Visit note: payload release for multirotors

The customer is a dealer in drone parts. He supplies small aircraft builders, who drop rescue lines, bait and supplies in flight. He wants a servo-driven payload drop release that hangs under the aircraft, and expects to take 1,500 a year.

- Payload up to 6 kg, hanging from a cord loop or steel ring up to 6 mm thick. It must fall within one second of the command.
- With the power off, the load must stay on.
- Supply is 4.8 to 6 V and at most 3 A. The command is the usual radio pulse, 1 to 2 ms at 50 Hz, through a three-contact plug at 2.54 mm pitch.
- The builders' plates have a row of four holes for M3 screws at 19 mm pitch. Beside the first two is a second pair, 6 mm over. Some aircraft have no holes, and there it is strapped on with small cable ties.
- Room under the aircraft: 95 mm long, 50 mm high and 60 mm deep, with everything that moves and without the loose lead. Mass no more than 100 g.
- It works from dusty fields in dry weather, and nobody will grease it there.
- The ground crew must see from outside that it is closed, by a sign at least 5 mm long.
- It arrives assembled. A builder must be able to change the servo with hand tools.

The dealer won't go over about 60 dollars each, so there is little room for tooling.

On our side it is the usual small engineering firm: turning and milling in house, some printing, and subcontractors for casting, moulding, sheet work, wire forming, heat treatment and plating. Standard hardware, bearings and hobby electronics come from catalogues.

## Design

**Holding six kilos without holding torque**

6 kg is 59 N. The obvious release is a hook on the servo's horn, but with the load only 10 mm from the shaft it asks 0.59 N m for the whole flight. A standard 55 g servo stalls at 1.27 N m at 6 V, and I count on a third of that, 0.42 N m, as continuous. A hook could also let go when the power fails. So the load hangs on a pin that crosses a slot, square to the pin's travel. Carrying then asks no torque, and the servo works only against friction.

The slot is 9 mm wide for the 6 mm loop, with 12 mm free above the pin. The pin is 3.9 mm. Loaded in mid-slot it bends at 59 × 9 / 4 = 133 N mm, over a section modulus of 5.8 mm³: 23 MPa. As its tip leaves the slot's far side it becomes a cantilever, at 59 × 9 / 5.8, or about 90 MPa at most. Strength is no issue; friction is.

**Fitting the servo in**

Stood upright, the servo, horn and flange take about 48 mm of height, and with the pin below them they pass 50. So the servo lies with its shaft across the pin. Placed beyond the pin's travel, it would need 42 mm of pin, 21 of stroke and 40 of servo: 103 mm, over the 95 allowed. So the pin runs below the servo, 15.5 mm under the shaft.

A pin hung straight on a 24 mm horn would have to rise and fall 3 mm over the swing, and would jam in its guides. A 14.5 mm link takes up that movement. The horn's pivot runs lower than the pin, so the link slopes and pushes the pin sideways. Lowering the pin 7 mm would nearly level it, but would make the frame 42 mm high where it is now 35. I accept the slope.

The horn swings 54°, from 25° on the slot side of straight down, and draws the pin 21.4 mm. A 15 mm horn would need less torque but about 91° for that stroke. A radio's 1 to 2 ms gives 90°, which leaves nothing for trimming. Mine uses 1.2 to 1.8 ms. Closed, the pin's tip stands 6 mm out of the frame, where the crew can see it. Open, it is 1.2 mm inside the slot's wall, which strips the loop off.

**Friction in dust**

The pin force is the load times the friction at loop and guides, raised a little by the link's slope. With dry steel in a plain aluminium bore I take 0.3 at both: 59 × 0.6 / (1 − 0.3 × 0.65) = 44 N. On a lever of 28 mm, eye friction included, that is 1.23 N m. At 4.8 V the servo stalls at 1.03, so it would never open.

So the pin runs dry in bought PTFE-lined bushes, 4 mm bore and 5.5 outside. With rough cord at 0.3 and worn, dusty bushes at 0.15, the force is 59 × 0.45 / (1 − 0.15 × 0.65) = 29 N, and the torque 0.82 N m. A smooth ring and clean bushes ask about 0.53. These are handbook friction values, to be confirmed by loaded drops.

One 3 mm bush sits flush with each wall of the slot, and a 10 mm one guides the pin behind. The nominal play of 0.1 mm is generous, because the pin has to cross the slot and find the far bush. Its nose tapers at 10° to help.

**The pieces**

The frame is 6061-T6. It weighs about 19 g; the same shape in steel would be near 56 and break the mass limit. A casting die would load the first 1,500 heavily, and the bush seats would still need reaming, so the price aim points to milling from flat bar. The plate is 5 mm thick. Jaw, guide block and the wide part of the flange stand 8.5 mm before it. A 2 mm recess locates the servo's ears and leaves 3 mm for their M3 threads.

The jaw is the delicate place. Its neck beside the slot's top is 2.4 × 13.5 mm. If a 6 mm cord is caught between pin and jaw, the stalled servo pushes with about 65 N, 13.5 mm lower down, and the neck sees about 70 MPa. Under the bush only some 2 mm² of metal closes the ring, too little for a press fit. There the seat is opened from 5.5 to 5.55 mm and the bush is bonded. The guide block's two are pressed in.

The pin is 303 stainless ground rod, polished and hard-chromed so that loop and bushes slide on it. Its tail is forked for the link, and a stock 1.5 mm spring pin crosses the fork. The link is laser-cut from 0.6 mm stainless sheet, thin enough to lie in the pin's fork. It swivels on a turned aluminium spacer and may float 1.4 mm along it to find the fork's plane.

A stock 25-tooth clamp horn would nearly do. I mill ours, because its radius sets the stroke and its arm sets the link's plane; the price is a broaching step. At stall the arm bends at about 28 MPa where its slit ends.

**Putting it together, and taking it apart**

The bushes go in on a stepped mandrel, with an anvil in the load slot. The mandrel holds the jaw's bush in line until the compound sets. Link and pin are joined, then stacked with spacer and horn on the M3 pivot screw and locked with a nut. The whole linkage slides in from the servo side.

The servo, powered at the closed pulse, enters the horn from behind on the nearest tooth. Teeth are 14.4° apart, so at most 7.2° is left for the radio's end points. Four ear screws, the centre screw and two clamp screws finish it. Changing a servo undoes just these seven. The 300 mm lead leaves behind the frame, away from the horn.

**Against the brief**

- **6 kg:** the strength is met: about 90 MPa in the pin, against a yield near 240 for annealed 303. The release is met by calculation: 0.82 N m against stalls of 1.27 at 6 V and 1.03 at 4.8 V. It is to be tested with rough cord. The drop runs over the continuous 0.42 N m for under a second. At 4.8 V the margin is 1.25, so a drop in a hard pull-up may stall. That takes a stronger servo within the 3 A, or the dealer's word that loads are dropped in level flight only, which I don't have yet.
- **One second:** 54° at 350°/s is 0.15 s unloaded. With the worst torque throughout at 4.8 V, where the servo runs free at 300°/s, it is 54 / (300 × (1 − 0.82/1.03)) = 0.88 s. That leaves 0.12 s for lifting the latch asked for below, but the friction is a guess, and 0.85 N m would already make it 1.03 s. So it isn't shown yet, and is to be tested at 4.8 V with the latch.
- **Power off:** missed. The load doesn't push along the pin, but only friction keeps the pin in place. That is too little over people's heads: in clean bushes, at 0.1, a swinging cord can drag the pin with 59 × (0.3 − 0.1) = 12 N, or about 0.3 N m at the horn. A spring latch must block the pin, and the horn must lift it before it draws the pin, because the 1.03 − 0.82 = 0.21 N m left at 4.8 V won't overcome a detent that strong. Its place, its spring and the free travel in which the horn lifts it have to be worked out, within the 0.12 s left above. To be tested under vibration and with a swinging load.
- **Loop:** met; a 9 mm slot for 6 mm.
- **Supply and signal:** supply and plug are met, with about 2.5 A at stall for the 3 allowed. The pulse is missed: 1 ms would take the horn 18° past closed, and it is blocked at about 6°. Guide block and bush must make room for that travel.
- **Mounting:** the M3 pattern is met, with about 3 mm of thread or more. There are four tie slots. Left plain, two of the rear three would open into only 1.1 mm beside the servo, and the third would be nearly closed below. So under each of these three an opening of 6 × 2 mm runs through the plate from front to back, and a tie some 1.3 mm thick passes freely. The opening is shorter than the 11 mm slot, which leaves (19 − 11 − 3) / 2 = 2.5 mm of metal beside each M3 thread. Its edges are rounded by hand, or they would cut the tie. The load hangs 12 mm outside the first tie and tips the frame about the last, so the first carries 59 × 50 / 38 = 78 N. A 2.5 mm tie holds about 80 N, which leaves no margin. A 4.8 mm one holds about 220 N and still passes, so the instructions must ask for that; whether it still counts as small is a question to the dealer. Ties are to be tested.
- **Room:** met; 82 mm long, 44 high at the bottom of the swing and 54 deep. The latch has to fit into the rest, and so has the pin's further travel at 1 ms, about 7.5 mm of length.
- **Mass:** met; 55 g of servo and 30 to 35 of mechanism make 85 to 90, which leaves 10 to 15 for the latch.
- **Dust, no grease:** the bushes run dry; wear is to be tested. Only the link's eyes get a film at assembly.
- **Seen closed:** met, 6 mm.
- **Servo change:** met, from behind, in front and one side.
- **Price:** not costed. The stock servo and bushes, flat bar, cut sheet and absence of dies serve it, but 60 dollars isn't shown until I have quotes and machining times for 1,500 a year.

Three weak spots come from my own trade-offs, and are still open. The linkage has no end stop: about 6° past closed the cross pin meets the guide bush and the servo stalls, so the builder must set end points, and the failsafe to closed. If the pin jams near open, the link sees about 85 N, and I estimate 225 MPa in its big eye against a yield of 230. That is no margin for an estimate, so the eye's ring must be made wider, and then tested. And the servo isn't sealed, so this is a dry-weather unit. Dust can still get in, so the servo belongs in the wear test; if it suffers, a sealed one must replace it.

The model that follows doesn't have the latch yet, nor the changes to guide and link. I'm holding back its release until all these are in and the ties are tested, because a pin that creeps or a tie that gives way drops the load.

design.py (build123d, millimetres) builds the pieces and their assembly, and ends with product, the parts list, where each made piece names the folder of its shop programs. Its other words: bodies: what moves as one, the first standing still; joins: how the copies of a body hold; joints: a tree, each at 0 in the pose drawn; flexible: thin and springy; loops: pins that close a linkage; couples: gears, screws, belts and cables; cables: drawn only; order: each copy with the way it comes from, and how far; show: about six seconds of the product at work; stands: false if it is held, hung or bolted down; mounted: what a wall, door or bench holds; carries: the load of its use; yearly: how many are made in a year; spec: the ratings, loads, sizes and flows of such a product; drives: what moves each axis; tools: tool points with their payload; tolerances: datums, sizes and fits that matter, by piece. Part 1 of 2:

FILE: design.py
"""Single-servo payload release for a drone: a servo turns a horn, and a link draws the pin out of the load slot."""

from math import acos, asin, atan2, cos, degrees, hypot, pi, radians, sin, sqrt, tan

from build123d import *


# Pieces are built with x along the pin, y up and z along the servo shaft; the frame's origin is on that shaft, in the plate's front face.
BREAK = 0.3  # chamfer on edges and mouths
M2, M3 = 2, 3
TAP_DRILL = {M2: 1.6, M3: 2.5}

# Frame. An outline runs anticlockwise round its arcs (x, y, radius): a negative radius is hollow, 0 a corner.
PLATE_T, UNTRIMMED = 5, (130, 50)
FRONT = 8.5  # jaw, guide block and wide flange stand so far before the plate
TOP, BOTTOM = 15.5, -19.5
FLANGE_LEFT, FLANGE_STEP, FLANGE_RIGHT, FLANGE_NARROW, FLANGE_T = -50, -21, 18.4, 3.5, 3
FLANGE_LAND, CREST_R, COVE_R = 1.5, 2, 6  # the narrow flange's face runs into the plate over a round and a hollow arc
STEP_R = 2  # the ball mill's blend along the foot of the wide flange
NARROW_SWEEP = acos(1 - FLANGE_NARROW / (CREST_R + COVE_R))  # of each arc
CREST_Y = TOP - FLANGE_LAND
COVE_Y = CREST_Y - (CREST_R + COVE_R) * sin(NARROW_SWEEP)
WIDE_SWEEP = asin((TOP - FLANGE_T - STEP_R - COVE_Y) / (COVE_R - STEP_R))  # of the cove under the wide flange
SLOT_LEFT, SLOT_RIGHT, SLOT_TOP, SLOT_R, SLOT_MOUTH = -51, -42, -1.2, 4, 1.5
GUIDE_END, GUIDE_TOP, FOOT_R = -25.5, -11, 0.5
RAIL_BOTTOM, RAIL_FILLET = -13.3, 3.2  # under the servo
LOBE_R, NOSE_R, NOTCH_R, JAW_R, JAW_END = 4.5, 5, 5, 11, -56
FRAME_OUTLINE = [
    (FLANGE_RIGHT, TOP, 0),
    (FLANGE_LEFT, TOP - LOBE_R, LOBE_R),
    (-55.5, 1.6, -4.5),  # waist
    (JAW_END + JAW_R, -11.5, JAW_R),  # back of the jaw
    (-52.4, BOTTOM + 0.7, 0.7),
    (SLOT_LEFT, BOTTOM + SLOT_MOUTH, 0),
    (SLOT_LEFT + SLOT_R, SLOT_TOP - SLOT_R, -SLOT_R),
    (SLOT_RIGHT - SLOT_R, SLOT_TOP - SLOT_R, -SLOT_R),
    (SLOT_RIGHT, BOTTOM + SLOT_MOUTH, 0),
    (SLOT_RIGHT + SLOT_MOUTH, BOTTOM, 0),
    (GUIDE_END - 1, BOTTOM + 1, 1),
    (GUIDE_END + RAIL_FILLET, RAIL_BOTTOM - RAIL_FILLET, -RAIL_FILLET),
    (10.5, RAIL_BOTTOM + NOSE_R, NOSE_R),
    (15, 0, NOSE_R),
    (21, 9.4, -NOTCH_R),  # round notch under the flange's end
    (FLANGE_RIGHT, 13.7, 0),
]
BLOCK_OUTLINE = [  # within it the frame keeps its full depth
    (-60, BOTTOM - 2, 0),
    (GUIDE_END, BOTTOM - 2, 0),
    (GUIDE_END - 0.8, GUIDE_TOP - 0.8, 0.8),
    (-33, GUIDE_TOP + 5, -5),
    (-48.7, -8.6, 10.7),
    (-60, 2.1, 0),
]
LIGHTENING_OUTLINE = [(-40.5, 9, 1.9), (-49.4, 9.1, 1.8), (-46.5, 5.6, 3.2), (-48.3, 12.4, 10)]
WINDOW_L, WINDOW_W, WINDOW_R = 41.2, -2 * GUIDE_TOP, 1.6  # for a standard servo's case
RECESS_END, RECESS_W, RECESS_DEPTH = -37.6, 19, 2  # in the plate's back; it pilots the servo's ears
RELIEF_L, RELIEF_W, RELIEF_DEPTH = 54.6, 2.6, 1.5  # in the recess, for the ribs on the ears
SEAT_T = PLATE_T - RECESS_DEPTH
SPARE_X, SPARE_D = 16.3, 4
MOUNT_PITCH, MOUNT_FIRST = 19, -44  # for the aircraft's M3 screws, which go in as far as the flange is thick
MOUNT_ROWS = [(-2, 4), (4, 2)]  # z of a row, and its holes; ISO 4762 or ISO 7380 heads stand side by side
MOUNT_THROUGH, MOUNT_BLIND, MOUNT_RUN_OUT = 7, 4.8, 0.8  # depths
TIE_L, TIE_W, TIE_DEPTH = 11, 2.5, 5  # slots for cable ties
TIE_PASS_L, TIE_PASS_H, TIE_PASS_Y = 6, 2, 11.3  # openings under the rear slots, where a tie runs through the plate beside the servo
MOUNT_HOLES = [(MOUNT_FIRST + k * MOUNT_PITCH, z) for z, count in MOUNT_ROWS for k in range(count)]
TIE_SLOTS = [(MOUNT_FIRST + (k + 0.5) * MOUNT_PITCH, z) for z, count in MOUNT_ROWS for k in range(count - 1)]
BORE_Y, BORE_Z = -15.5, 4.5
BORE_D, BORE_LEAD = 5.5, 0.3  # H7 seat for ISO 3547 bushes, in line through guide block and jaw, with its lead-in
JAW_SEAT_D = 5.55  # H7; the jaw's tip is too slight for a press fit, so the seat is opened there and its bush bonded

# The pin runs dry in wrapped PTFE-lined bushes, ISO 3547: one flush with each wall of the load slot, and a long one behind
BUSH_BORE, SLOT_BUSH_L, GUIDE_BUSH_L = 4, 3, 10
BUSH_LEAD, BUSH_LEAD_ANGLE, BUSH_BREAK, BUSH_JOINT = 0.5, 20, 0.15, 0.15
GUIDE_BUSH_SUNK = 1  # leaves the wrist pin room in the guide block's mouth
SLOT_BUSHES_X, GUIDE_BUSH_X = (SLOT_LEFT - SLOT_BUSH_L, SLOT_RIGHT), GUIDE_END - GUIDE_BUSH_SUNK - GUIDE_BUSH_L

# Release pin, of ground rod, polished and hard-chromed so that bushes and loop slide on it; its origin is on the wrist
PIN_D, PIN_REACH, PIN_TAIL = BUSH_BORE - 0.1, 39, 3
TAPER_L, TAPER_ANGLE = 2, 10  # the nose lifts a loaded pin into the jaw
FORK_W, FORK_FLAT, FORK_MOUTH = 0.8, 1.6, 2
WRIST_D, WRIST_L, WRIST_WALL, WRIST_CHAMFER, WRIST_SLOT = 1.5, 4, 0.3, 0.35, 0.18  # slotted spring pin, ISO 8752
WRIST_MOUTH = 1.9  # leads it in

# Link and spacer
LINK_L, LINK_T, LINK_W = 14.5, 0.6, 3
SMALL_END_D, BIG_END_D, BIG_EYE, LINK_BLEND = 3.6, 8.5, 5, 4  # the small end lies within the pin's section, the big end behind the horn
EYE_PLAY = 0.2  # both eyes run as cut
SMALL_EYE = WRIST_D + EYE_PLAY
FORK_DEPTH = PIN_TAIL + SMALL_END_D / 2 + 0.1  # the fork's root stops the link with its eye at the cross hole
SPACER_D, SPACER_BORE, JOURNAL_D, JOURNAL_L = 7, 3.1, BIG_EYE - EYE_PLAY, 2  # the link finds the fork's plane on the journal

# Horn
HORN_R, HORN_SPARE_R = 24, 20
HORN_LEAN, HORN_SWING = 25, 54  # closed: from straight down toward the slot; from there to open
PAST_CLOSED, PAST_OPEN = 5, 18  # so much further the linkage runs free
HUB_D, HUB_T, ARM_T, ARM_W, ARM_TIP_R, ARM_BLEND = 15.5, 6, 3, 7.4, 3.3, 7
SLIT_W, SLIT_END, SLIT_END_D = 0.8, 9.3, 2.2
SEAT_D, SEAT_DEPTH, CENTRE_HOLE = 6, 0.8, 3.2
SPLINE_TEETH, SPLINE_D, SPLINE_ROOT, SPLINE_PLAY = 25, 5.9, 5.3, 0.04  # standard 25T servo spline
SOCKET_D, SOCKET_DEPTH = 5.4, 3.5  # the horn seats on the shaft's end, clear of the case
UNDERCUT_D, UNDERCUT_W = 6.3, 0.8  # at the socket's floor
SPLINE_L = SOCKET_DEPTH - UNDERCUT_W
CLAMP_AT, CLAMP_SEAT, CLAMP_D, CLAMP_L, CLAMP_CLEAR, CLAMP_BORE = 5, 2.2, M2, 6, 2.2, 4  # two M2 across the slit
CLAMP_THREAD = 7  # the thread's depth under the seat

# Screws
SERVO_SCREW_L, CENTRE_SCREW_L, PIVOT_SCREW_L, WASHER_T = 6, 6, 18, 0.5

# Servo MG946R, bought as one unit. Its origin is on the output shaft, in the gear deck.
CASE_L, CASE_W, CASE_R, CASE_WALL, SHAFT_FROM_END = 40.4, 19.8, 1.2, 1.1, 10.1
CASE_MID = SHAFT_FROM_END - CASE_L / 2
EARS_L, EARS_W, EAR_Z, EAR_T, EAR_HOLE, EAR_GAP = 54, 18.6, 2.2, 2.5, 4.4, 2.4  # the ears begin 26.7 above the servo's bottom
RIB_W, RIB_H = 1.5, 1.3  # on each ear
EAR_PITCH_X, EAR_PITCH_Y = 49.5, 10  # standard servo pattern
EAR_HOLES = [(CASE_MID + x * EAR_PITCH_X / 2, y * EAR_PITCH_Y / 2) for x in (-1, 1) for y in (-1, 1)]
SHOULDER_Z, CROWN_Z, CROWN_W, CROWN_END, CROWN_D, SLOPE_DROP = 10.3, 12.5, 17.6, -25, 19.2, 1
COLLARS = [(13, 13.9), (10, 14.2)]  # diameter and top
SPLINE_FOOT, SPLINE_END, SPLINE_TOP = 14.4, 18.1, 18.5  # the teeth, and the shaft's end 43 above the servo's bottom
LABEL_X, LABEL_L, LABEL_W, LABEL_T = -18.4, 10.6, 15.6, 0.2
LID_Z, LID_T, DECK_T, SEAM = -22, 2.5, 2, 0.2
POST_INSET = 2.2  # case screws
POSTS = [(CASE_MID + x * (CASE_L / 2 - POST_INSET), y * (CASE_W / 2 - POST_INSET)) for x in (-1, 1) for y in (-1, 1)]
POST_D, CASE_SCREW_D, CASE_SCREW_L, CASE_HEAD_D, CASE_HEAD_T = 4, 2, 28, 3.2, 1.3
ROOM_Z, CEILING_Z = 8.6, 10.7
# Four spur stages: module, pinion's teeth, wheel's teeth, profile shift; 278 to 1
STAGES = [(0.25, 10, 62, 0.4), (0.3, 10, 50, 0.4), (0.4, 10, 35, 0.4), (0.4, 16, 41, 0.2)]
PINION_Z = [(-0.3, 1.8), (1.7, 4), (7, 10.5), (4.2, 8.3)]
WHEEL_Z = [(0.3, 1.7), (2.2, 3.9), (8.3, 10.4), (4.4, 8.1)]
CENTRES = [module * (pinion + wheel) / 2 for module, pinion, wheel, _ in STAGES]
MIDDLE_X = -CENTRES[3]
MOTOR_X = MIDDLE_X - CENTRES[0]
AXLE_D, AXLE_PLAY, AXLE_TOP, AXLE_FEET = 1.5, 0.04, 11.8, (-1.7, 2.8)
TOWER_D, TOWER_Z, DRUM_D = 6.4, 5.4, 9  # carries the second gear over the motor pinion
UPPER_BEARING, LOWER_BEARING = (6, 10, 2.5), (5, 8, 2)  # MR106 and MR85
PEG_R, PEG_D, LUG_ANGLE = 6.6, 1.4, 104  # the servo's own end stops
MOTOR_D, MOTOR_L, MOTOR_SHAFT, MOTOR_NOSE = 17, 19, 1.5, 5
POT_W, POT_T, POT_SHAFT, POT_FLATS, POT_KEY = 11, 4.5, 3, 2, (6.7, 9.5)  # 5 kilohm
BOARD_X, BOARD_L, BOARD_W, BOARD_Z, BOARD_T = -1.2, 19.6, 17.2, -21.3, 1
CHIP, CHIP_PITCH, CAPACITOR = (4, 5, 1.5), 1.27, (5, 5.4)
CHIPS_AT, CAPACITOR_AT = [(-6, -4), (-6, 4), (1, -4)], (1, 4)
GROMMET_W, GROMMET_T, GROMMET_LIP = 5.4, 2.6, 0.8
WIRE_D, WIRE_PITCH, INNER_WIRE_D, LOOP_GAP, LOOP_BEND, LOOP_OUT = 1.2, 1.3, 0.8, 1.4, 4.2, 8
LOOP_CLIMB = [8, 10.7, 10.7, 12.2, 12.2, 15.2, 15.2, 17.7, 17.7]  # how far the wound lead has come along the case at each corner
PLUG_L, PLUG_W, PLUG_T, PLUG_PITCH = 16, 8, 2.7, 2.54  # three-contact servo plug
PLUG_AT, PLUG_RISE, PLUG_ROLL = (2.3, 14.7, -12), 25, -10

# The closed mechanism
SERVO_Z = -SEAT_T - EAR_Z - EAR_T
HORN_Z = SERVO_Z + SPLINE_TOP - SOCKET_DEPTH
HORN_TURN = -90 - HORN_LEAN
CRANK_X, CRANK_Y = HORN_R * cos(radians(HORN_TURN)), HORN_R * sin(radians(HORN_TURN))
SPACER_Z = BORE_Z - JOURNAL_L / 2
SPACER_L = HORN_Z + HUB_T - ARM_T - SPACER_Z

UP = (Align.CENTER, Align.CENTER, Align.MIN)
DOWN = (Align.CENTER, Align.CENTER, Align.MAX)


def polar(radius, angle):
    return radius * cos(radians(angle)), radius * sin(radians(angle))


def linkage(swing):
    """The link's slope and the wrist's x, with the horn so far from closed."""
    x, y = polar(HORN_R, HORN_TURN + swing)
    slope = asin((y - BORE_Y) / LINK_L)
    return degrees(slope), x - LINK_L * cos(slope)


def tangents(arcs):
    """The straight from each arc of an outline to the next: its start, its end and its heading."""
    lines = []
    for (x0, y0, r0), (x1, y1, r1) in zip(arcs, arcs[1:] + arcs[:1]):
        heading = atan2(y1 - y0, x1 - x0) + asin((r0 - r1) / hypot(x1 - x0, y1 - y0))
        lines.append(((x0 + r0 * sin(heading), y0 - r0 * cos(heading)), (x1 + r1 * sin(heading), y1 - r1 * cos(heading)), heading))
    return lines


def outline(arcs, z=0):
    """A sketch of arcs joined by their tangents."""
    lines = tangents(arcs)
    with BuildSketch(Plane.XY.offset(z)) as sketch:
        with BuildLine():
            for k, (start, end, _) in enumerate(lines):
                if arcs[k][2]:
                    _, before, heading = lines[k - 1]
                    TangentArc(before, start, tangent=(cos(heading), sin(heading)))
                Line(start, end)
        make_face()
    return sketch.sketch


def disc(d, low, high, x=0, y=0):
    with BuildPart() as part:
        with Locations((x, y, low)):
            Cylinder(d / 2, high - low, align=UP)
    return part.part


def blend(hub_r, half_width, radius):
    """The centre of the hollow arc that leads from a round hub into an arm along x."""
    y = half_width + radius
    return sqrt((hub_r + radius) ** 2 - y**2) + 0.1, y


def spline_points(play=0, turn=0):
    return [polar(((SPLINE_ROOT if k % 2 else SPLINE_D) + play) / 2, turn + k * 180 / SPLINE_TEETH) for k in range(2 * SPLINE_TEETH)]


LINK_TURN, WRIST_X = linkage(0)
HUB_X, HUB_Y = blend(HUB_D / 2, ARM_W / 2, ARM_BLEND)
HORN_OUTLINE = [(0, 0, HUB_D / 2), (HUB_X, -HUB_Y, -ARM_BLEND), (HORN_R, 0, ARM_TIP_R), (HUB_X, HUB_Y, -ARM_BLEND)]
(BIG_X, SHANK_Y), (SMALL_X, _) = (blend(d / 2, LINK_W / 2, LINK_BLEND) for d in (BIG_END_D, SMALL_END_D))
LINK_OUTLINE = [
    (0, 0, BIG_END_D / 2),
    (BIG_X, -SHANK_Y, -LINK_BLEND),
    (LINK_L - SMALL_X, -SHANK_Y, -LINK_BLEND),
    (LINK_L, 0, SMALL_END_D / 2),
    (LINK_L - SMALL_X, SHANK_Y, -LINK_BLEND),
    (BIG_X, SHANK_Y, -LINK_BLEND),
]
TIP_R = PIN_D / 2 - (TAPER_L - BREAK) * tan(radians(TAPER_ANGLE))
NOSE_PROFILE = [(-PIN_REACH, TIP_R - BREAK), (BREAK - PIN_REACH, TIP_R), (TAPER_L - PIN_REACH, PIN_D / 2)]  # x and radius
TAIL_PROFILE = [(PIN_TAIL - BREAK, PIN_D / 2), (PIN_TAIL, PIN_D / 2 - BREAK), (PIN_TAIL, FORK_MOUTH / 2)]


def flange_step():
    """What the flange gives up at the horn's end, where its face runs smoothly into the plate."""
    with BuildPart() as step:
        with BuildSketch(Plane.YZ.offset(FLANGE_STEP)):
            with BuildLine():
                cove = JernArc((COVE_Y, 0), (1, 0), COVE_R, degrees(NARROW_SWEEP))
                crest = JernArc(cove @ 1, cove % 1, CREST_R, -degrees(NARROW_SWEEP))
                Polyline(crest @ 1, (2 * TOP, FLANGE_NARROW), (2 * TOP, TOP), (0, TOP), (0, 0), cove @ 0)
            make_face()
        extrude(amount=UNTRIMMED[0] / 2)
        fillet(step.edges().group_by(Axis.X)[0].filter_by_position(Axis.Z, 0, FLANGE_NARROW + BREAK), STEP_R)
    return step.part


def make_frame():
    with BuildPart() as frame:
        # plate, with jaw and guide block standing on it
        Box(*UNTRIMMED, PLATE_T, align=DOWN)
        extrude(outline(BLOCK_OUTLINE), amount=FRONT)
        fillet(frame.edges(Select.LAST).group_by(Axis.Z)[0], FOOT_R)
        # flange, on a cove that rises out of the plate's face
        with BuildSketch(Plane.YZ.offset(FLANGE_LEFT)):
            with BuildLine():
                cove = JernArc((COVE_Y, 0), (1, 0), COVE_R, degrees(WIDE_SWEEP))
                root = JernArc(cove @ 1, cove % 1, STEP_R, 90 - degrees(WIDE_SWEEP))
                Polyline(root @ 1, (TOP - FLANGE_T, FRONT), (TOP, FRONT), (TOP, 0), cove @ 0)
            make_face()
        extrude(amount=FLANGE_RIGHT - FLANGE_LEFT + 1)
        add(flange_step(), mode=Mode.SUBTRACT)
        # all trimmed to the outline
        extrude(outline(FRAME_OUTLINE), amount=FRONT, both=True, mode=Mode.INTERSECT)
        chamfer(frame.edges().group_by(Axis.Z)[-1], BREAK)
        # windows
        extrude(outline(LIGHTENING_OUTLINE), amount=PLATE_T, both=True, mode=Mode.SUBTRACT)
        with BuildSketch():
            with Locations((CASE_MID, 0)):
                RectangleRounded(WINDOW_L, WINDOW_W, WINDOW_R)
        extrude(amount=PLATE_T, both=True, mode=Mode.SUBTRACT)
        with Locations((SPARE_X, 0)):
            CounterSinkHole(SPARE_D / 2, SPARE_D / 2 + BREAK, PLATE_T, 90)
        # the servo's seat: a recess for its ears, four threads countersunk from both sides, and room for its ribs
        with BuildSketch(Plane.XY.offset(-PLATE_T)):
            with Locations((RECESS_END, 0)):
                RectangleRounded(UNTRIMMED[0] / 2, RECESS_W, WINDOW_R, align=(Align.MIN, Align.CENTER))
        extrude(amount=RECESS_DEPTH, mode=Mode.SUBTRACT)
        chamfer(frame.edges().group_by(Axis.Z)[0], BREAK)  # leads the servo in
        for side in (Plane.XY, Plane.XY.offset(-SEAT_T).reverse()):
            with Locations(side):
                with Locations(*EAR_HOLES):
                    CounterSinkHole(M3 / 2, (M3 + BREAK) / 2, SEAT_T, 90)
        with BuildSketch(Plane.XY.offset(-SEAT_T)):
            with Locations((CASE_MID, 0)):
                SlotOverall(RELIEF_L, RELIEF_W)
        extrude(amount=RELIEF_DEPTH, mode=Mode.SUBTRACT)
        # the bushes' seat, in line through guide block and jaw
        with Locations(Plane((GUIDE_END, BORE_Y, BORE_Z), z_dir=(1, 0, 0))):
            CounterSinkHole(BORE_D / 2, BORE_D / 2 + BORE_LEAD, PIN_REACH, 90)
        with Locations(Plane((JAW_END, BORE_Y, BORE_Z), z_dir=(-1, 0, 0))):
            Hole(JAW_SEAT_D / 2, SLOT_LEFT - JAW_END)
        # threads and tie slots of the flange
        for x, z in MOUNT_HOLES:
            with Locations(Plane((x, TOP, z), z_dir=(0, 1, 0))):
                CounterSinkHole(M3 / 2, (M3 + BREAK) / 2, mount_depth(x) - MOUNT_RUN_OUT, 90)
                Hole(TAP_DRILL[M3] / 2, mount_depth(x))
        with BuildSketch(Plane.XZ.offset(-TOP)):
            with Locations(*TIE_SLOTS):
                SlotOverall(TIE_L, TIE_W)
        extrude(amount=TIE_DEPTH, mode=Mode.SUBTRACT)
        chamfer(frame.edges(Select.LAST).group_by(Axis.Y)[-1], BREAK)
        # openings under the rear slots; their edges are rounded by hand
        with BuildSketch():
            with Locations(*[(x, TIE_PASS_Y) for x, z in TIE_SLOTS if z < 0]):
                SlotOverall(TIE_PASS_L, TIE_PASS_H)
        extrude(amount=PLATE_T, both=True, mode=Mode.SUBTRACT)
    return frame.part


def mount_depth(x):
    """The flange's holes run through into the windows; the one beyond them ends in the plate."""
    return MOUNT_THROUGH if x < CASE_MID + WINDOW_L / 2 else MOUNT_BLIND


def make_release_pin():
    with BuildPart() as pin:
        with BuildSketch():
            Polygon(*NOSE_PROFILE, *TAIL_PROFILE, (PIN_TAIL - FORK_MOUTH / 2, 0), (-PIN_REACH, 0), align=None)
        revolve(axis=Axis.X)
        # fork, with a flat to drill on and to clock it by; the cone in the tail leads the link in
        with Locations((PIN_TAIL, 0, 0), (PIN_TAIL, 0, FORK_FLAT + FORK_W / 2)):
            Box(FORK_DEPTH, BUSH_BORE, FORK_W, align=(Align.MAX, Align.CENTER, Align.CENTER), mode=Mode.SUBTRACT)
        with Locations(Plane.XY.offset(FORK_FLAT)):
            CounterSinkHole(WRIST_D / 2, WRIST_MOUTH / 2, PIN_D, 90)
    return pin.part


def make_link():
    with BuildPart() as link:
        extrude(outline(LINK_OUTLINE), amount=LINK_T)
        Hole(BIG_EYE / 2)
        with Locations((LINK_L, 0)):
            Hole(SMALL_EYE / 2)
    return link.part


def make_spacer():
    with BuildPart() as spacer:
        Cylinder(SPACER_D / 2, SPACER_L, align=UP)
        chamfer(spacer.edges().sort_by(Axis.Z)[-1], BREAK)
        # the link swivels on this journal; the screw's head bears on its end, and leaves the link free
        with BuildSketch():
            Circle(SPACER_D / 2)
            Circle(JOURNAL_D / 2, mode=Mode.SUBTRACT)
        extrude(amount=JOURNAL_L, mode=Mode.SUBTRACT)
        chamfer(spacer.edges().sort_by(Axis.Z)[0], BREAK)
        with Locations(Plane.XY.reverse()):
            CounterSinkHole(SPACER_BORE / 2, (SPACER_BORE + BREAK) / 2, SPACER_L, 90)
    return spacer.part


def make_horn():
    with BuildPart() as horn:
        Cylinder(HUB_D / 2, HUB_T - ARM_T, align=UP)
        extrude(outline(HORN_OUTLINE, HUB_T - ARM_T), amount=ARM_T)
        chamfer(horn.edges().group_by(Axis.Z)[-1], BREAK)
        # spline socket; the broach runs out in the undercut, where its chips break off
        with Locations(Plane.XY.reverse()):
            CounterSinkHole(SOCKET_D / 2, SOCKET_D / 2 + BREAK, SOCKET_DEPTH, 90)
        with BuildSketch():
            Polygon(*spline_points(SPLINE_PLAY), align=None)
        extrude(amount=SPLINE_L, mode=Mode.SUBTRACT)
        add(disc(UNDERCUT_D, SPLINE_L, SOCKET_DEPTH), mode=Mode.SUBTRACT)
        with Locations((0, 0, HUB_T)):
            CounterBoreHole(CENTRE_HOLE / 2, SEAT_D / 2, SEAT_DEPTH)
        with Locations(Plane.XY.offset(HUB_T - ARM_T).reverse()):
            with Locations((HORN_R, 0), (HORN_SPARE_R, 0)):
                CounterSinkHole(M3 / 2, (M3 + BREAK) / 2, ARM_T, 90)
        # clamp: a slit that ends in a hole, and a screw on each side of the spline, its head away from the wide flange
        with Locations((SLIT_END, 0)):
            Hole(SLIT_END_D / 2)
            Box(SLIT_END + HUB_D, SLIT_W, HUB_T, align=(Align.MAX, Align.CENTER, Align.MIN), mode=Mode.SUBTRACT)
        for x in (-CLAMP_AT, CLAMP_AT):
            with Locations(Plane((x, HUB_D / 2, HUB_T / 2), z_dir=(0, 1, 0))):
                CounterBoreHole(CLAMP_CLEAR / 2, CLAMP_BORE / 2, HUB_D / 2 - CLAMP_SEAT, HUB_D / 2)
                Hole(CLAMP_D / 2, HUB_D / 2 - CLAMP_SEAT + CLAMP_THREAD)
                Hole(TAP_DRILL[CLAMP_D] / 2, HUB_D)
    return horn.part


# Standard parts


def screw_shank(d, length):
    with BuildPart() as shank:
        Cylinder(d / 2, length, align=DOWN)
        chamfer(shank.edges().sort_by(Axis.Z)[0], 0.12 * d)
    return shank.part


def button_screw(length):
    """ISO 7380, M3."""
    with BuildPart() as screw:
        with BuildSketch(Plane.XZ):
            with BuildLine():
                Polyline((1.3, 1.65), (0, 1.65), (0, 0), (2.85, 0), (2.85, 0.25))
                RadiusArc((2.85, 0.25), (1.3, 1.65), -3.2)
            make_face()
        revolve(axis=Axis.Z)
        add(screw_shank(M3, length))
        with BuildSketch(Plane.XY.offset(1.65)):
            RegularPolygon(1, 6, major_radius=False)
        extrude(amount=-1.1, mode=Mode.SUBTRACT)
    return screw.part


def make_centre_screw():
    return button_screw(CENTRE_SCREW_L)


def make_pivot_screw():
    return button_screw(PIVOT_SCREW_L)


def make_servo_screw():
    """Pan head M3 on its captive washer, ISO 10644; the origin is under the washer."""
    with BuildPart() as screw:
        Cylinder(3.5, WASHER_T, align=UP)
        with Locations((0, 0, WASHER_T)):
            Cylinder(2.8, 2.4, align=UP)
        fillet(screw.edges().sort_by(Axis.Z)[-1], 1.3)
        add(screw_shank(M3, SERVO_SCREW_L - WASHER_T))
        with Locations((0, 0, WASHER_T + 2.4)):
            for turn in (0, 90):
                Box(3, 0.7, 1.5, rotation=(0, 0, turn), align=DOWN, mode=Mode.SUBTRACT)
    return screw.part


def make_clamp_screw():
    """ISO 4762, M2."""
    with BuildPart() as screw:
        Cylinder(1.9, 2, align=UP)
        chamfer(screw.edges().sort_by(Axis.Z)[-1], 0.15)
        add(screw_shank(CLAMP_D, CLAMP_L))
        with BuildSketch(Plane.XY.offset(2)):
            RegularPolygon(0.75, 6, major_radius=False)
        extrude(amount=-1.1, mode=Mode.SUBTRACT)
    return screw.part


def make_lock_nut():
    """ISO 10511, M3."""
    with BuildPart() as nut:
        with BuildSketch():
            RegularPolygon(2.75, 6, major_radius=False)
        extrude(amount=4)
        with BuildSketch(Plane.XZ):
            Polygon((1.5, 0), (2.7, 0), (3.2, 0.35), (3.2, 2.05), (2.6, 2.4), (2.6, 3.6), (2.2, 4), (1.9, 4), (1.9, 3.7), (1.5, 3.7), align=None)
        revolve(axis=Axis.Z, mode=Mode.INTERSECT)
    return nut.part


def make_wrist_pin():
    """ISO 8752, as it sits in its hole; its slot lies in the line of the load."""
    with BuildPart() as pin:
        Cylinder(WRIST_D / 2, WRIST_L)
        chamfer(pin.edges().filter_by(GeomType.CIRCLE), WRIST_CHAMFER, WRIST_WALL / 2, reference=pin.faces().filter_by(GeomType.CYLINDER)[0])
        Hole(WRIST_D / 2 - WRIST_WALL)
        Box(WRIST_D, WRIST_SLOT, WRIST_L, align=(Align.MIN, Align.CENTER, Align.CENTER), mode=Mode.SUBTRACT)
    return pin.part


def wrapped_bush(length):
    """ISO 3547, sold 0.025 to 0.055 over its seat and drawn as pressed in; its joint lies toward +y, away from the load."""
    with BuildPart() as bush:
        Cylinder(BORE_D / 2, length, align=UP)
        chamfer(bush.edges().filter_by(GeomType.CIRCLE), BUSH_LEAD, BUSH_LEAD * tan(radians(BUSH_LEAD_ANGLE)), reference=bush.faces().filter_by(GeomType.CYLINDER)[0])
        Hole(BUSH_BORE / 2)
        chamfer(bush.edges(Select.LAST).filter_by(GeomType.CIRCLE), BUSH_BREAK)
        Box(BUSH_JOINT, BORE_D, length, align=(Align.CENTER, Align.MIN, Align.MIN), mode=Mode.SUBTRACT)
    return bush.part


def make_slot_bush():
    return wrapped_bush(SLOT_BUSH_L)


def make_guide_bush():
    return wrapped_bush(GUIDE_BUSH_L)


# The servo's parts. They come assembled from its maker; the inside is that of standard servos of its kind


def case_plan(z):
    with BuildSketch(Plane.XY.offset(z)) as plan:
        with Locations((CASE_MID, 0)):
            RectangleRounded(CASE_L, CASE_W, CASE_R)
    return plan.sketch


def room_plan(z):
    with BuildSketch(Plane.XY.offset(z)) as plan:
        with Locations((CASE_MID, 0)):
            Rectangle(CASE_L - 2 * CASE_WALL, CASE_W - 2 * CASE_WALL)
        with Locations(*POSTS):
            Circle(POST_D / 2, mode=Mode.SUBTRACT)
    return plan.sketch


def tip_radius(stage):
    module, _, teeth, shift = STAGES[stage]
    return module * (teeth / 2 + 1 - shift)


def toothed(module, teeth, shift, low, high, turn):
    """Involute spur teeth of 20 degrees, the first centred at turn."""
    pressure, pitch = radians(20), module * teeth / 2
    base, tip, root = pitch * cos(pressure), pitch + module * (1 + shift), pitch - module * (1.25 - shift)
    foot = max(base, root)

    def flank(r, angle, side):
        roll = acos(min(base / r, 1))
        half = (pi / 2 + 2 * shift * tan(pressure) - 0.06) / teeth + tan(pressure) - pressure - tan(roll) + roll
        return polar(r, angle + side * degrees(half))

    with BuildPart() as gear:
        with BuildSketch(Plane.XY.offset(low)):
            with BuildLine():
                for k in range(teeth):
                    angle, following = turn + k * 360 / teeth, turn + (k + 1) * 360 / teeth
                    for side in (-1, 1):
                        ThreePointArc(*[flank(r, angle, side) for r in (foot, (foot + tip) / 2, tip)])
                    Line(flank(tip, angle, -1), flank(tip, angle, 1))
                    gap = [flank(root, angle, 1), flank(root, following, -1)]
                    Polyline(*([flank(foot, angle, 1), *gap, flank(foot, following, -1)] if foot > root else gap))
            make_face()
        extrude(amount=high - low)
    return gear.part


def pinion(stage, toward):
    module, teeth, _, shift = STAGES[stage]
    return toothed(module, teeth, shift, *PINION_Z[stage], toward)


def wheel(stage, toward):
    module, _, teeth, shift = STAGES[stage]
    return toothed(module, teeth, -shift, *WHEEL_Z[stage], toward + 180 / teeth)


def make_servo_cover():
    with BuildPart() as cover:
        extrude(case_plan(0), amount=SHOULDER_Z)
        chamfer(cover.edges().group_by(Axis.Z)[0], SEAM)
        fillet(cover.edges().group_by(Axis.Z)[-1], 0.5)
        # the shoulder falls away at the motor's end
        with BuildSketch(Plane.XZ):
            Polygon((CROWN_END, SHOULDER_Z), (CASE_MID - CASE_L / 2, SHOULDER_Z), (CASE_MID - CASE_L / 2, SHOULDER_Z - SLOPE_DROP), align=None)
        extrude(amount=CASE_W, both=True, mode=Mode.SUBTRACT)
        # crown over the gears, and the collars round the shaft
        with BuildSketch(Plane.XY.offset(ROOM_Z)):
            Circle(CROWN_D / 2)
            RectangleRounded(-CROWN_END, CROWN_W, CASE_R, align=(Align.MAX, Align.CENTER))
        extrude(amount=CROWN_Z - ROOM_Z)
        chamfer(cover.edges().group_by(Axis.Z)[-1], BREAK)
        for d, top in COLLARS:
            add(disc(d, CROWN_Z, top))
        with BuildSketch(Plane.XY.offset(CROWN_Z)):
            with Locations((LABEL_X, 0)):
                Rectangle(LABEL_L + 0.6, LABEL_W + 0.6)
            with Locations((LABEL_X + LABEL_L / 2 + 0.8, 0)):
                SlotOverall(4, 3)
        extrude(amount=-LABEL_T, mode=Mode.SUBTRACT)
        # ears, with holes that open to their ends
        with BuildSketch(Plane.XY.offset(EAR_Z)):
            with Locations((CASE_MID, 0)):
                RectangleRounded(EARS_L, EARS_W, CASE_R)
            for x, y in EAR_HOLES:
                with Locations((x, y)):
                    Circle(EAR_HOLE / 2, mode=Mode.SUBTRACT)
                    Rectangle(EAR_HOLE, EAR_GAP, align=(Align.MIN if x > 0 else Align.MAX, Align.CENTER), mode=Mode.SUBTRACT)
        extrude(amount=EAR_T)
        with BuildSketch(Plane.XZ):
            with Locations((CASE_MID, EAR_Z + EAR_T)):
                Polygon((-EARS_L / 2, 0), (EARS_L / 2, 0), (CASE_L / 2, RIB_H), (-CASE_L / 2, RIB_H), align=None)
        extrude(amount=RIB_W / 2, both=True)
        # gear room, bearing seat and pin seats
        extrude(room_plan(0), amount=ROOM_Z, mode=Mode.SUBTRACT)
        add(disc(2 * tip_radius(2) + 0.6, ROOM_Z, CEILING_Z, MIDDLE_X), mode=Mode.SUBTRACT)
        add(disc(TOWER_D, ROOM_Z, CEILING_Z, MOTOR_X), mode=Mode.SUBTRACT)
        add(disc(UPPER_BEARING[1], ROOM_Z, CEILING_Z + UPPER_BEARING[2]), mode=Mode.SUBTRACT)
        add(disc(UPPER_BEARING[1] - 2, ROOM_Z, CEILING_Z + UPPER_BEARING[2] + 0.2), mode=Mode.SUBTRACT)
        Hole(UPPER_BEARING[0] / 2 + 0.2)
        for x in (MIDDLE_X, MOTOR_X):
            add(disc(AXLE_D, CEILING_Z, AXLE_TOP, x), mode=Mode.SUBTRACT)
        with Locations(*POSTS):
            Cylinder(CASE_SCREW_D / 2, ROOM_Z - 2, align=UP, mode=Mode.SUBTRACT)
    return cover.part


def make_servo_case():
    with BuildPart() as case:
        extrude(case_plan(0), amount=LID_Z)
        chamfer(case.edges().filter_by(Plane.XY), SEAM)
        extrude(room_plan(-DECK_T), amount=LID_Z, mode=Mode.SUBTRACT)
        # wall of the motor's pocket
        with BuildSketch(Plane.XY.offset(-DECK_T)):
            with Locations((MOTOR_X + MOTOR_D / 2 + CASE_WALL, 0)):
                Rectangle(MOTOR_D / 3, CASE_W - CASE_WALL, align=(Align.MAX, Align.CENTER))
            with Locations((MOTOR_X, 0)):
                Circle(MOTOR_D / 2, mode=Mode.SUBTRACT)
        extrude(amount=-MOTOR_L * 2 / 3)
        # tower over the motor pinion, open toward the first gear
        add(disc(TOWER_D, 0, TOWER_Z, MOTOR_X))
        add(disc(2 * tip_radius(0) + 0.6, 0, PINION_Z[0][1] + 0.2, MIDDLE_X), mode=Mode.SUBTRACT)
        add(disc(MOTOR_NOSE, -DECK_T, 0, MOTOR_X), mode=Mode.SUBTRACT)
        add(disc(MOTOR_NOSE - 1, 0, PINION_Z[0][1] + 0.2, MOTOR_X), mode=Mode.SUBTRACT)
        add(disc(AXLE_D, AXLE_FEET[1], TOWER_Z, MOTOR_X), mode=Mode.SUBTRACT)
        # boss of the middle pin
        add(disc(AXLE_D + 2, 0, WHEEL_Z[0][0] - 0.1, MIDDLE_X))
        add(disc(AXLE_D, AXLE_FEET[0], WHEEL_Z[0][0], MIDDLE_X), mode=Mode.SUBTRACT)
        # spigot of the lower bearing, and the two stop lugs
        add(disc(LOWER_BEARING[0] + 1.2, 0, WHEEL_Z[3][0]))
        add(disc(LOWER_BEARING[0], 0, WHEEL_Z[3][0] + LOWER_BEARING[2]))
        Hole(POT_SHAFT / 2 + 0.05)
        with PolarLocations(PEG_R, 2, -LUG_ANGLE, 2 * LUG_ANGLE, endpoint=True):
            Box(2.6, 1.6, WHEEL_Z[3][0] - 0.4, align=UP)
        with Locations(*POSTS):
            Hole(CASE_SCREW_D / 2 + 0.1)
        with Locations((SHAFT_FROM_END, 0, LID_Z)):
            Box(3 * CASE_WALL, GROMMET_W, GROMMET_T, mode=Mode.SUBTRACT)
    return case.part


def make_servo_lid():
    floor = LID_Z - LID_T + CASE_WALL
    with BuildPart() as lid:
        extrude(case_plan(LID_Z), amount=-LID_T)
        chamfer(lid.edges().group_by(Axis.Z)[-1], SEAM)
        fillet(lid.edges().group_by(Axis.Z)[0], 0.5)
        extrude(room_plan(floor), amount=LID_T, mode=Mode.SUBTRACT)
        # pads that hold the motor and the board in
        add(disc(MOTOR_NOSE, floor, -DECK_T - MOTOR_L, MOTOR_X))
        with Locations((BOARD_X, 0, floor)):
            with GridLocations(BOARD_L / 2, BOARD_W - 2, 2, 2):
                Cylinder(0.9, BOARD_Z - floor, align=UP)
        for x, y in POSTS:
            add(disc(CASE_HEAD_D + 0.2, LID_Z - LID_T, LID_Z - LID_T + CASE_HEAD_T, x, y), mode=Mode.SUBTRACT)
        with Locations(*POSTS):
            Hole(CASE_SCREW_D / 2 + 0.1)
        with Locations((SHAFT_FROM_END, 0, LID_Z)):
            Box(3 * CASE_WALL, GROMMET_W, GROMMET_T, mode=Mode.SUBTRACT)
    return lid.part


def make_servo_case_screw():
    with BuildPart() as screw:
        Cylinder(CASE_HEAD_D / 2, CASE_HEAD_T, align=UP)
        fillet(screw.edges().sort_by(Axis.Z)[-1], 0.5)
        add(screw_shank(CASE_SCREW_D, CASE_SCREW_L))
        with Locations((0, 0, CASE_HEAD_T)):
            for turn in (0, 90):
                Box(2, 0.5, 0.8, rotation=(0, 0, turn), align=DOWN, mode=Mode.SUBTRACT)
    return screw.part


def make_servo_label():
    with BuildPart() as label:
        Box(LABEL_L, LABEL_W, LABEL_T, align=DOWN)
    return label.part


def make_servo_motor():
    back = -DECK_T - MOTOR_L
    with BuildPart() as motor:
        add(disc(MOTOR_D, back, -DECK_T))
        fillet(motor.edges().sort_by(Axis.Z)[-1], 0.6)
        add(disc(MOTOR_NOSE, -DECK_T, PINION_Z[0][0] - 0.2))
        with Locations((MOTOR_D / 4, 0, back)):
            with GridLocations(0, MOTOR_D / 2, 1, 2):
                Box(0.3, 1.6, 2, align=DOWN)  # solder tags
        add(disc(MOTOR_SHAFT + AXLE_PLAY, back + 1, 0), mode=Mode.SUBTRACT)
    return motor.part


def make_servo_motor_pinion():
    with BuildPart() as rotor:
        add(pinion(0, 0))
        add(disc(MOTOR_SHAFT, -DECK_T - MOTOR_L + 1.1, PINION_Z[0][0]))
    return rotor.part


def make_servo_first_gear():
    with BuildPart() as gear:
        add(wheel(0, 180))
        add(pinion(1, 180))
        Hole((AXLE_D + AXLE_PLAY) / 2)
    return gear.part


def make_servo_second_gear():
    with BuildPart() as gear:
        add(wheel(1, 0))
        add(disc(DRUM_D, WHEEL_Z[1][1], PINION_Z[2][0]))
        add(pinion(2, 0))
        add(disc(TOWER_D + 0.4, 0, TOWER_Z + 0.1), mode=Mode.SUBTRACT)
        Hole((AXLE_D + AXLE_PLAY) / 2)
    return gear.part


def make_servo_third_gear():
    with BuildPart() as gear:
        add(wheel(2, 180))
        add(pinion(3, 0))
        Hole((AXLE_D + AXLE_PLAY) / 2)
    return gear.part


def make_servo_output():
    low, high = WHEEL_Z[3]
    with BuildPart() as output:
        add(wheel(3, 180))
        add(disc(UPPER_BEARING[0] + 1, high, CEILING_Z))
        add(disc(UPPER_BEARING[0], CEILING_Z, SPLINE_FOOT))
        add(disc(SPLINE_ROOT - 0.1, CEILING_Z, SPLINE_TOP))
        with BuildSketch(Plane.XY.offset(SPLINE_FOOT)):
            Polygon(*spline_points(turn=HORN_TURN), align=None)
        extrude(amount=SPLINE_END - SPLINE_FOOT)
        add(disc(PEG_D, low / 2, low, *polar(PEG_R, -HORN_SWING / 2)))
        # bearing seat, and the socket for the potentiometer's flats
        add(disc(LOWER_BEARING[1], low, low + LOWER_BEARING[2]), mode=Mode.SUBTRACT)
        add(disc(LOWER_BEARING[1] - 1.2, low, POT_KEY[0]), mode=Mode.SUBTRACT)
        with BuildSketch(Plane.XY.offset(POT_KEY[0])):
            Circle(POT_SHAFT / 2)
            Rectangle(POT_SHAFT, POT_FLATS, mode=Mode.INTERSECT)
        extrude(amount=POT_KEY[1] - POT_KEY[0] + 0.2, mode=Mode.SUBTRACT)
        add(disc(M3, CEILING_Z + 0.5, SPLINE_TOP), mode=Mode.SUBTRACT)
    return output.part


def gear_pin(foot):
    with BuildPart() as pin:
        add(disc(AXLE_D, foot, AXLE_TOP))
        chamfer(pin.edges().filter_by(GeomType.CIRCLE), 0.15)
    return pin.part


def make_servo_long_pin():
    return gear_pin(AXLE_FEET[0])


def make_servo_short_pin():
    return gear_pin(AXLE_FEET[1])


def bearing_ring(size, outer):
    """One ring of a shielded ball bearing."""
    bore, outside, width = size
    race = bore + (outside - bore) / 3  # balls and shields go with the outer ring
    with BuildPart() as ring:
        Cylinder((outside if outer else race) / 2, width, align=UP)
        Hole((race + 0.04 if outer else bore) / 2)
        chamfer(ring.edges().filter_by(GeomType.CIRCLE), 0.1)
    return ring.part


def make_servo_upper_outer_ring():
    return bearing_ring(UPPER_BEARING, True)


def make_servo_upper_inner_ring():
    return bearing_ring(UPPER_BEARING, False)


def make_servo_lower_outer_ring():
    return bearing_ring(LOWER_BEARING, True)


def make_servo_lower_inner_ring():
    return bearing_ring(LOWER_BEARING, False)


def make_servo_potentiometer():
    with BuildPart() as pot:
        with BuildSketch(Plane.XY.offset(-DECK_T)):
            RectangleRounded(POT_W, POT_W, 1.5)
        extrude(amount=-POT_T)
        with Locations((POT_W / 2 - 1, 0, -DECK_T - POT_T)):
            with GridLocations(0, PLUG_PITCH, 1, 3):
                Box(0.3, 1, 2, align=DOWN)  # solder tags
        add(disc(POT_SHAFT + AXLE_PLAY, -DECK_T - POT_T + 1, 0), mode=Mode.SUBTRACT)
    return pot.part


def make_servo_potentiometer_shaft():
    with BuildPart() as shaft:
        add(disc(POT_SHAFT, -DECK_T - POT_T + 1.1, POT_KEY[0]))
        with BuildSketch(Plane.XY.offset(POT_KEY[0])):
            Circle(POT_SHAFT / 2)
            Rectangle(POT_SHAFT, POT_FLATS, mode=Mode.INTERSECT)
        extrude(amount=POT_KEY[1] - POT_KEY[0])
    return shaft.part


def make_servo_board():
    with BuildPart() as board:
        with BuildSketch(Plane.XY.offset(BOARD_Z)):
            with Locations((BOARD_X, 0)):
                Rectangle(BOARD_L, BOARD_W)
            with Locations(*POSTS):
                Circle(POST_D / 2 + 0.1, mode=Mode.SUBTRACT)
        extrude(amount=BOARD_T)
    return board.part


def make_servo_chip():
    """The controller and the two halves of the H-bridge, each in a small-outline package."""
    with BuildPart() as chip:
        Box(*CHIP, align=UP)
        chamfer(chip.edges().group_by(Axis.Z)[-1], SEAM)
        with GridLocations(0, CHIP_PITCH, 1, 4):
            Box(CHIP[0] + 2, 0.4, 0.6, align=UP)
    return chip.part


def make_servo_capacitor():
    with BuildPart() as capacitor:
        Cylinder(CAPACITOR[0] / 2, CAPACITOR[1], align=UP)
        fillet(capacitor.edges().sort_by(Axis.Z)[-1], 0.4)
    return capacitor.part


def make_servo_grommet():
    with BuildPart() as grommet:
        with Locations((SHAFT_FROM_END, 0, LID_Z)):
            Box(CASE_WALL, GROMMET_W, GROMMET_T, align=(Align.MAX, Align.CENTER, Align.CENTER))
            Box(2 * GROMMET_LIP, GROMMET_W + 2 * GROMMET_LIP, GROMMET_T + 2 * GROMMET_LIP, align=(Align.MIN, Align.CENTER, Align.CENTER))
        fillet(grommet.edges().group_by(Axis.X)[-1], 0.6)
        with BuildSketch(Plane.YZ):
            with Locations((0, LID_Z)):
                SlotCenterToCenter(2 * WIRE_PITCH, WIRE_PITCH)
        extrude(amount=CASE_L, mode=Mode.SUBTRACT)
    return grommet.part


def make_servo_plug():
    """The wires enter at the origin; the contacts face -x."""
    with BuildPart() as plug:
        Box(PLUG_L, PLUG_T, PLUG_W, align=(Align.MAX, Align.CENTER, Align.CENTER))
        chamfer(plug.edges().filter_by(Axis.X).group_by(Axis.Y)[-1], 0.6)  # polarising bevels
        for z in (-PLUG_PITCH, 0, PLUG_PITCH):
            with Locations((-PLUG_L, 0, z)):
                Box(PLUG_L / 2, 1, 1, mode=Mode.SUBTRACT)  # contact
            with Locations((0, 0, z)):
                Box(PLUG_L / 2, 1.6, 1.6, mode=Mode.SUBTRACT)  # wire
            with Locations((-PLUG_L / 2, -PLUG_T / 2, z)):
                Box(3, 1, 1.5, mode=Mode.SUBTRACT)  # latch window
    return plug.part

# Places

UNIT = Location((0, 0, BIG_END_D / 2 - CRANK_Y), (90, 0, 0))
SERVO = UNIT * Pos(0, 0, SERVO_Z)
MIDDLE, OVER_MOTOR = SERVO * Pos(MIDDLE_X, 0), SERVO * Pos(MOTOR_X, 0)
ON_BOARD = SERVO * Pos(BOARD_X, 0, BOARD_Z + BOARD_T)
HORN = UNIT * Pos(0, 0, HORN_Z) * Rot(0, 0, HORN_TURN)
CRANK = UNIT * Pos(CRANK_X, CRANK_Y)
WRIST = UNIT * Pos(WRIST_X, BORE_Y, BORE_Z)
BORE = UNIT * Pos(0, BORE_Y, BORE_Z) * Rot(0, 90, 0)
PLUG = UNIT * Pos(*PLUG_AT) * Rot(0, 0, -PLUG_RISE) * Rot(PLUG_ROLL, 0, 0)
FLIP = Rot(180, 0, 0)

if __name__ == "__main__":
    servo_screw, clamp_screw = make_servo_screw(), make_clamp_screw()
    case_screw, chip, slot_bush = make_servo_case_screw(), make_servo_chip(), make_slot_bush()
    assembly = Compound(children=[
        UNIT * make_frame(),  # Frame-1
        *[BORE * Pos(0, 0, x) * slot_bush for x in SLOT_BUSHES_X],  # Slot bush
        BORE * Pos(0, 0, GUIDE_BUSH_X) * make_guide_bush(),  # Guide bush-1
        WRIST * make_release_pin(),  # Release pin-1
        WRIST * make_wrist_pin(),  # Wrist pin-1
        CRANK * Pos(0, 0, BORE_Z - LINK_T / 2) * Rot(0, 0, LINK_TURN + 180) * make_link(),  # Link-1
        HORN * make_horn(),  # Horn-1
        HORN * Pos(0, 0, HUB_T - SEAT_DEPTH) * make_centre_screw(),  # Centre screw-1
        *[HORN * Pos(x, CLAMP_SEAT, HUB_T / 2) * Rot(-90, 0, 0) * clamp_screw for x in (-CLAMP_AT, CLAMP_AT)],  # Clamp screw
        CRANK * Pos(0, 0, SPACER_Z) * make_spacer(),  # Spacer-1
        CRANK * Pos(0, 0, SPACER_Z) * FLIP * make_pivot_screw(),  # Pivot screw-1
        CRANK * Pos(0, 0, HORN_Z + HUB_T) * make_lock_nut(),  # Lock nut-1
        *[SERVO * Pos(x, y, EAR_Z) * FLIP * servo_screw for x, y in EAR_HOLES],  # Servo screw
        SERVO * make_servo_case(),  # Servo case-1
        SERVO * make_servo_cover(),  # Servo cover-1
        SERVO * make_servo_lid(),  # Servo lid-1
        *[SERVO * Pos(x, y, LID_Z - LID_T + CASE_HEAD_T) * FLIP * case_screw for x, y in POSTS],  # Servo case screw
        SERVO * Pos(LABEL_X, 0, CROWN_Z) * make_servo_label(),  # Servo label-1
        OVER_MOTOR * make_servo_motor(),  # Servo motor-1
        OVER_MOTOR * make_servo_motor_pinion(),  # Servo motor pinion-1
        MIDDLE * make_servo_first_gear(),  # Servo first gear-1
        OVER_MOTOR * make_servo_second_gear(),  # Servo second gear-1
        MIDDLE * make_servo_third_gear(),  # Servo third gear-1
        SERVO * make_servo_output(),  # Servo output-1
        MIDDLE * make_servo_long_pin(),  # Servo long pin-1
        OVER_MOTOR * make_servo_short_pin(),  # Servo short pin-1
        SERVO * Pos(0, 0, CEILING_Z) * make_servo_upper_outer_ring(),  # Servo upper outer ring-1
        SERVO * Pos(0, 0, CEILING_Z) * make_servo_upper_inner_ring(),  # Servo upper inner ring-1
        SERVO * Pos(0, 0, WHEEL_Z[3][0]) * make_servo_lower_outer_ring(),  # Servo lower outer ring-1
        SERVO * Pos(0, 0, WHEEL_Z[3][0]) * make_servo_lower_inner_ring(),  # Servo lower inner ring-1
        SERVO * make_servo_potentiometer(),  # Servo potentiometer-1
        SERVO * make_servo_potentiometer_shaft(),  # Servo potentiometer shaft-1
        SERVO * make_servo_board(),  # Servo board-1
        *[ON_BOARD * Pos(x, y) * chip for x, y in CHIPS_AT],  # Servo chip
        ON_BOARD * Pos(*CAPACITOR_AT) * make_servo_capacitor(),  # Servo capacitor-1
        SERVO * make_servo_grommet(),  # Servo grommet-1
        PLUG * make_servo_plug(),  # Servo plug-1
    ])


def point(place, x=0, y=0, z=0):
    return [round(v, 3) for v in (place * Pos(x, y, z)).position]


def way(place, x, y, z):
    return [round(v, 3) for v in (Rot(*place.orientation) * Pos(x, y, z)).position]


def stop(place, at, heading):
    return ["frame", point(place, *at), way(place, *heading)]


def lead(k):
    """One wire of the 300 mm lead: from the board through the grommet, twice round the case, and into the plug."""
    side, end = CASE_W / 2 + LOOP_GAP, CASE_L / 2 + LOOP_GAP
    z = LID_Z + k * WIRE_PITCH
    through = [stop(SERVO, (x, -k * WIRE_PITCH, LID_Z), (1, 0, 0)) for x in (SHAFT_FROM_END - 4, SHAFT_FROM_END + 2.5)]
    through.append(stop(SERVO, (SHAFT_FROM_END + LOOP_OUT + k * WIRE_PITCH / 2, side / 2, z + LOOP_CLIMB[0] / 3), (0, 1, 0.4)))
    for n, climbs in enumerate(zip(LOOP_CLIMB, LOOP_CLIMB[1:])):  # over the top, down the far end, under, and up again
        u, v = ((-1, 0), (0, -1), (1, 0), (0, 1))[n % 4]
        for along, climb in zip((-1, 1), climbs):
            at = (CASE_MID + v * end + along * u * (end - LOOP_BEND), -u * side + along * v * (side - LOOP_BEND), z + climb)
            through.append(stop(SERVO, at, (u, v, 0)))
    return through + [stop(PLUG, (x, 0, k * PLUG_PITCH), (-1, 0, 0)) for x in (0.5, -PLUG_L / 5)]


def motor_wire(k):
    z = BOARD_Z - INNER_WIRE_D / 2
    return [stop(OVER_MOTOR, (MOTOR_D / 4, k * MOTOR_D / 4, z - 0.4), (1, 0, 0)), stop(SERVO, (BOARD_X - BOARD_L / 2 + 2, k * MOTOR_D / 4, z), (1, 0, 0))]


def potentiometer_wire(k):
    return [stop(SERVO, (x, k * PLUG_PITCH, z), (0, 0, -1)) for x, z in ((POT_W / 2 - 1, -DECK_T - POT_T - 1.5), (POT_W / 2 + 0.5, BOARD_Z + BOARD_T))]


def bush_part(length, grams):
    return {"bought": f"wrapped composite bush {BUSH_BORE} x {BORE_D} x {length}", "material": "mild steel strip with sintered bronze and PTFE lining", "finish": "tin-plated steel", "grams": grams}


def servo_part(material, finish, grams, **more):
    return {"bought": "hobby servo MG946R, standard 55 g, digital, metal gears, 4.8 to 6 V, 1.27 N m", "material": material, "finish": finish, "grams": grams, **more}


SERVO_PIECES = {
    "Servo case": servo_part("PA6-GF30", "black plastic", 7.2),
    "Servo cover": servo_part("PA6-GF30", "black plastic", 5),
    "Servo lid": servo_part("PA6-GF30", "black plastic", 1.5),
    "Servo case screw": servo_part("steel", "zinc steel", 0.6),
    "Servo label": servo_part("PET", "#7a2440 plastic", 0.05),
    "Servo motor": servo_part("steel", "zinc steel", 15),
    "Servo motor pinion": servo_part("brass", "brass", 0.4),
    "Servo first gear": servo_part("brass", "brass", 2.3),
    "Servo second gear": servo_part("brass", "brass", 3.4),
    "Servo third gear": servo_part("brass", "brass", 3.6),
    "Servo output": servo_part("brass", "brass", 7.5, threads=[{"male": False, "d": M3, "pitch": 0.5, "from": [0, 0, SPLINE_TOP], "to": [0, 0, CEILING_Z + 0.5]}]),
    "Servo long pin": servo_part("hardened steel", "steel", 0.2),
    "Servo short pin": servo_part("hardened steel", "steel", 0.1),
    "Servo upper outer ring": servo_part("bearing steel", "steel", 0.4),
    "Servo upper inner ring": servo_part("bearing steel", "steel", 0.2),
    "Servo lower outer ring": servo_part("bearing steel", "steel", 0.2),
    "Servo lower inner ring": servo_part("bearing steel", "steel", 0.1),
    "Servo potentiometer": servo_part("PBT-GF30", "dark grey plastic", 0.9),
    "Servo potentiometer shaft": servo_part("brass", "brass", 0.8),
    "Servo board": servo_part("FR4", "green plastic", 0.7),
    "Servo chip": servo_part("epoxy", "black plastic", 0.1),
    "Servo capacitor": servo_part("aluminium", "aluminium", 0.2),
    "Servo grommet": servo_part("rubber", "black rubber", 0.1),
    "Servo plug": servo_part("PA6", "#2b3036 plastic", 2.6),  # the plug alone is under 1 g; the rest is its lead
}
SERVO_COPIES = [f"{name}-{k + 1}" for name in SERVO_PIECES for k in range({"Servo case screw": len(POSTS), "Servo chip": len(CHIPS_AT)}.get(name, 1))]
SHAFT_AXIS, BEHIND = way(UNIT, 0, 0, 1), way(UNIT, 0, 0, -1)
GEAR_TRAIN = [  # body and hinge, its copy, its place, and the joint and copy that it drives
    ("third gear", "Servo third gear-1", MIDDLE, "horn", "Servo output-1"),
    ("second gear", "Servo second gear-1", OVER_MOTOR, "third gear", "Servo third gear-1"),
    ("first gear", "Servo first gear-1", MIDDLE, "second gear", "Servo second gear-1"),
    ("motor", "Servo motor pinion-1", OVER_MOTOR, "first gear", "Servo first gear-1"),
]
HORN_RANGE = [-PAST_CLOSED, HORN_SWING + PAST_OPEN]
LINK_SWINGS = [linkage(swing)[0] - LINK_TURN - swing for swing in range(HORN_RANGE[0], HORN_RANGE[1] + 1)]
LINK_RANGE = [round(min(LINK_SWINGS), 1), round(max(LINK_SWINGS), 1)]
PIN_RANGE = [round(linkage(swing)[1] - WRIST_X, 1) for swing in HORN_RANGE]
RATED_NM, STALL_NM = 0.42, 1.27
PAYLOAD_KG = 6
LOAD_AT = point(UNIT, (SLOT_LEFT + SLOT_RIGHT) / 2, BORE_Y + PIN_D / 2, BORE_Z)

product = {
    "name": "Servo payload release",
    "yearly": 1500,
    "pieces": {
        "Frame": {"folder": "frame", "material": "aluminium 6061-T6", "finish": "aluminium"},
        "Release pin": {"folder": "release_pin", "material": "stainless steel 303", "finish": "chrome"},
        "Link": {"folder": "link", "material": "stainless steel 304", "finish": "stainless steel"},
        "Horn": {"folder": "horn", "material": "aluminium 6061-T6", "finish": "#a3202a anodised aluminium"},
        "Spacer": {"folder": "spacer", "material": "aluminium 6061-T6", "finish": "#a3202a anodised aluminium"},
        "Slot bush": bush_part(SLOT_BUSH_L, 0.25),
        "Guide bush": bush_part(GUIDE_BUSH_L, 0.85),
        "Wrist pin": {"bought": f"slotted spring pin ISO 8752 {WRIST_D} x {WRIST_L}, heavy duty, stainless", "material": "stainless spring steel 301", "finish": "stainless steel", "grams": 0.03, "flexible": True},
        # Centre, clamp and servo screws go in with medium threadlocker; the servo screws are black zinc-plated
        "Centre screw": {"bought": f"ISO7380 M3x{CENTRE_SCREW_L}", "finish": "blackened steel"},
        "Clamp screw": {"bought": f"ISO4762 M2x{CLAMP_L}", "finish": "stainless steel"},
        "Pivot screw": {"bought": f"ISO7380 M3x{PIVOT_SCREW_L}", "finish": "stainless steel"},
        "Lock nut": {"bought": "ISO10511 M3", "finish": "zinc steel"},
        "Servo screw": {"bought": f"pan head screw with captive washer ISO 10644 M3 x {SERVO_SCREW_L}", "material": "steel", "finish": "#55524a steel", "grams": 0.8,
                        "threads": [{"male": True, "d": M3, "pitch": 0.5, "from": [0, 0, 0], "to": [0, 0, WASHER_T - SERVO_SCREW_L]}]},
        **SERVO_PIECES,
    },
    "bodies": {
        "frame": ["Frame-1"],
        "horn": ["Horn-1", "Centre screw-1", "Clamp screw-1", "Clamp screw-2", "Spacer-1", "Pivot screw-1", "Lock nut-1",
                 "Servo output-1", "Servo upper inner ring-1", "Servo lower outer ring-1", "Servo potentiometer shaft-1"],
        "link": ["Link-1"],
        "pin": ["Release pin-1", "Wrist pin-1"],
        **{name: [copy] for name, copy, *_ in GEAR_TRAIN},
    },
    "joins": [
        ["Horn-1", "Servo output-1", "clamp"],
        ["Wrist pin-1", "Release pin-1", "press"],
        *[[bush, "Frame-1", "press"] for bush in ("Slot bush-2", "Guide bush-1")],
        ["Slot bush-1", "Frame-1", "glue"],  # anaerobic retaining compound, on a seat primed with its activator
    ],
    "joints": [
        # Closed at a pulse of 1.2 ms, open at 1.8; the radio's end points keep the servo within the range
        {"name": "horn", "type": "hinge", "on": "frame", "moves": "horn", "at": point(HORN), "axis": SHAFT_AXIS, "range": HORN_RANGE},
        {"name": "link", "type": "hinge", "on": "horn", "moves": "link", "at": point(CRANK, z=BORE_Z), "axis": SHAFT_AXIS, "range": LINK_RANGE},
        {"name": "pin", "type": "slide", "on": "frame", "moves": "pin", "at": point(UNIT, (SLOT_RIGHT + GUIDE_END) / 2, BORE_Y, BORE_Z), "axis": [1, 0, 0], "range": PIN_RANGE},
        *[{"name": name, "type": "hinge", "on": "frame", "moves": name, "at": point(place), "axis": SHAFT_AXIS} for name, _, place, *_ in GEAR_TRAIN],
    ],
    "loops": [{"between": ["link", "pin"], "at": point(WRIST), "axis": SHAFT_AXIS}],
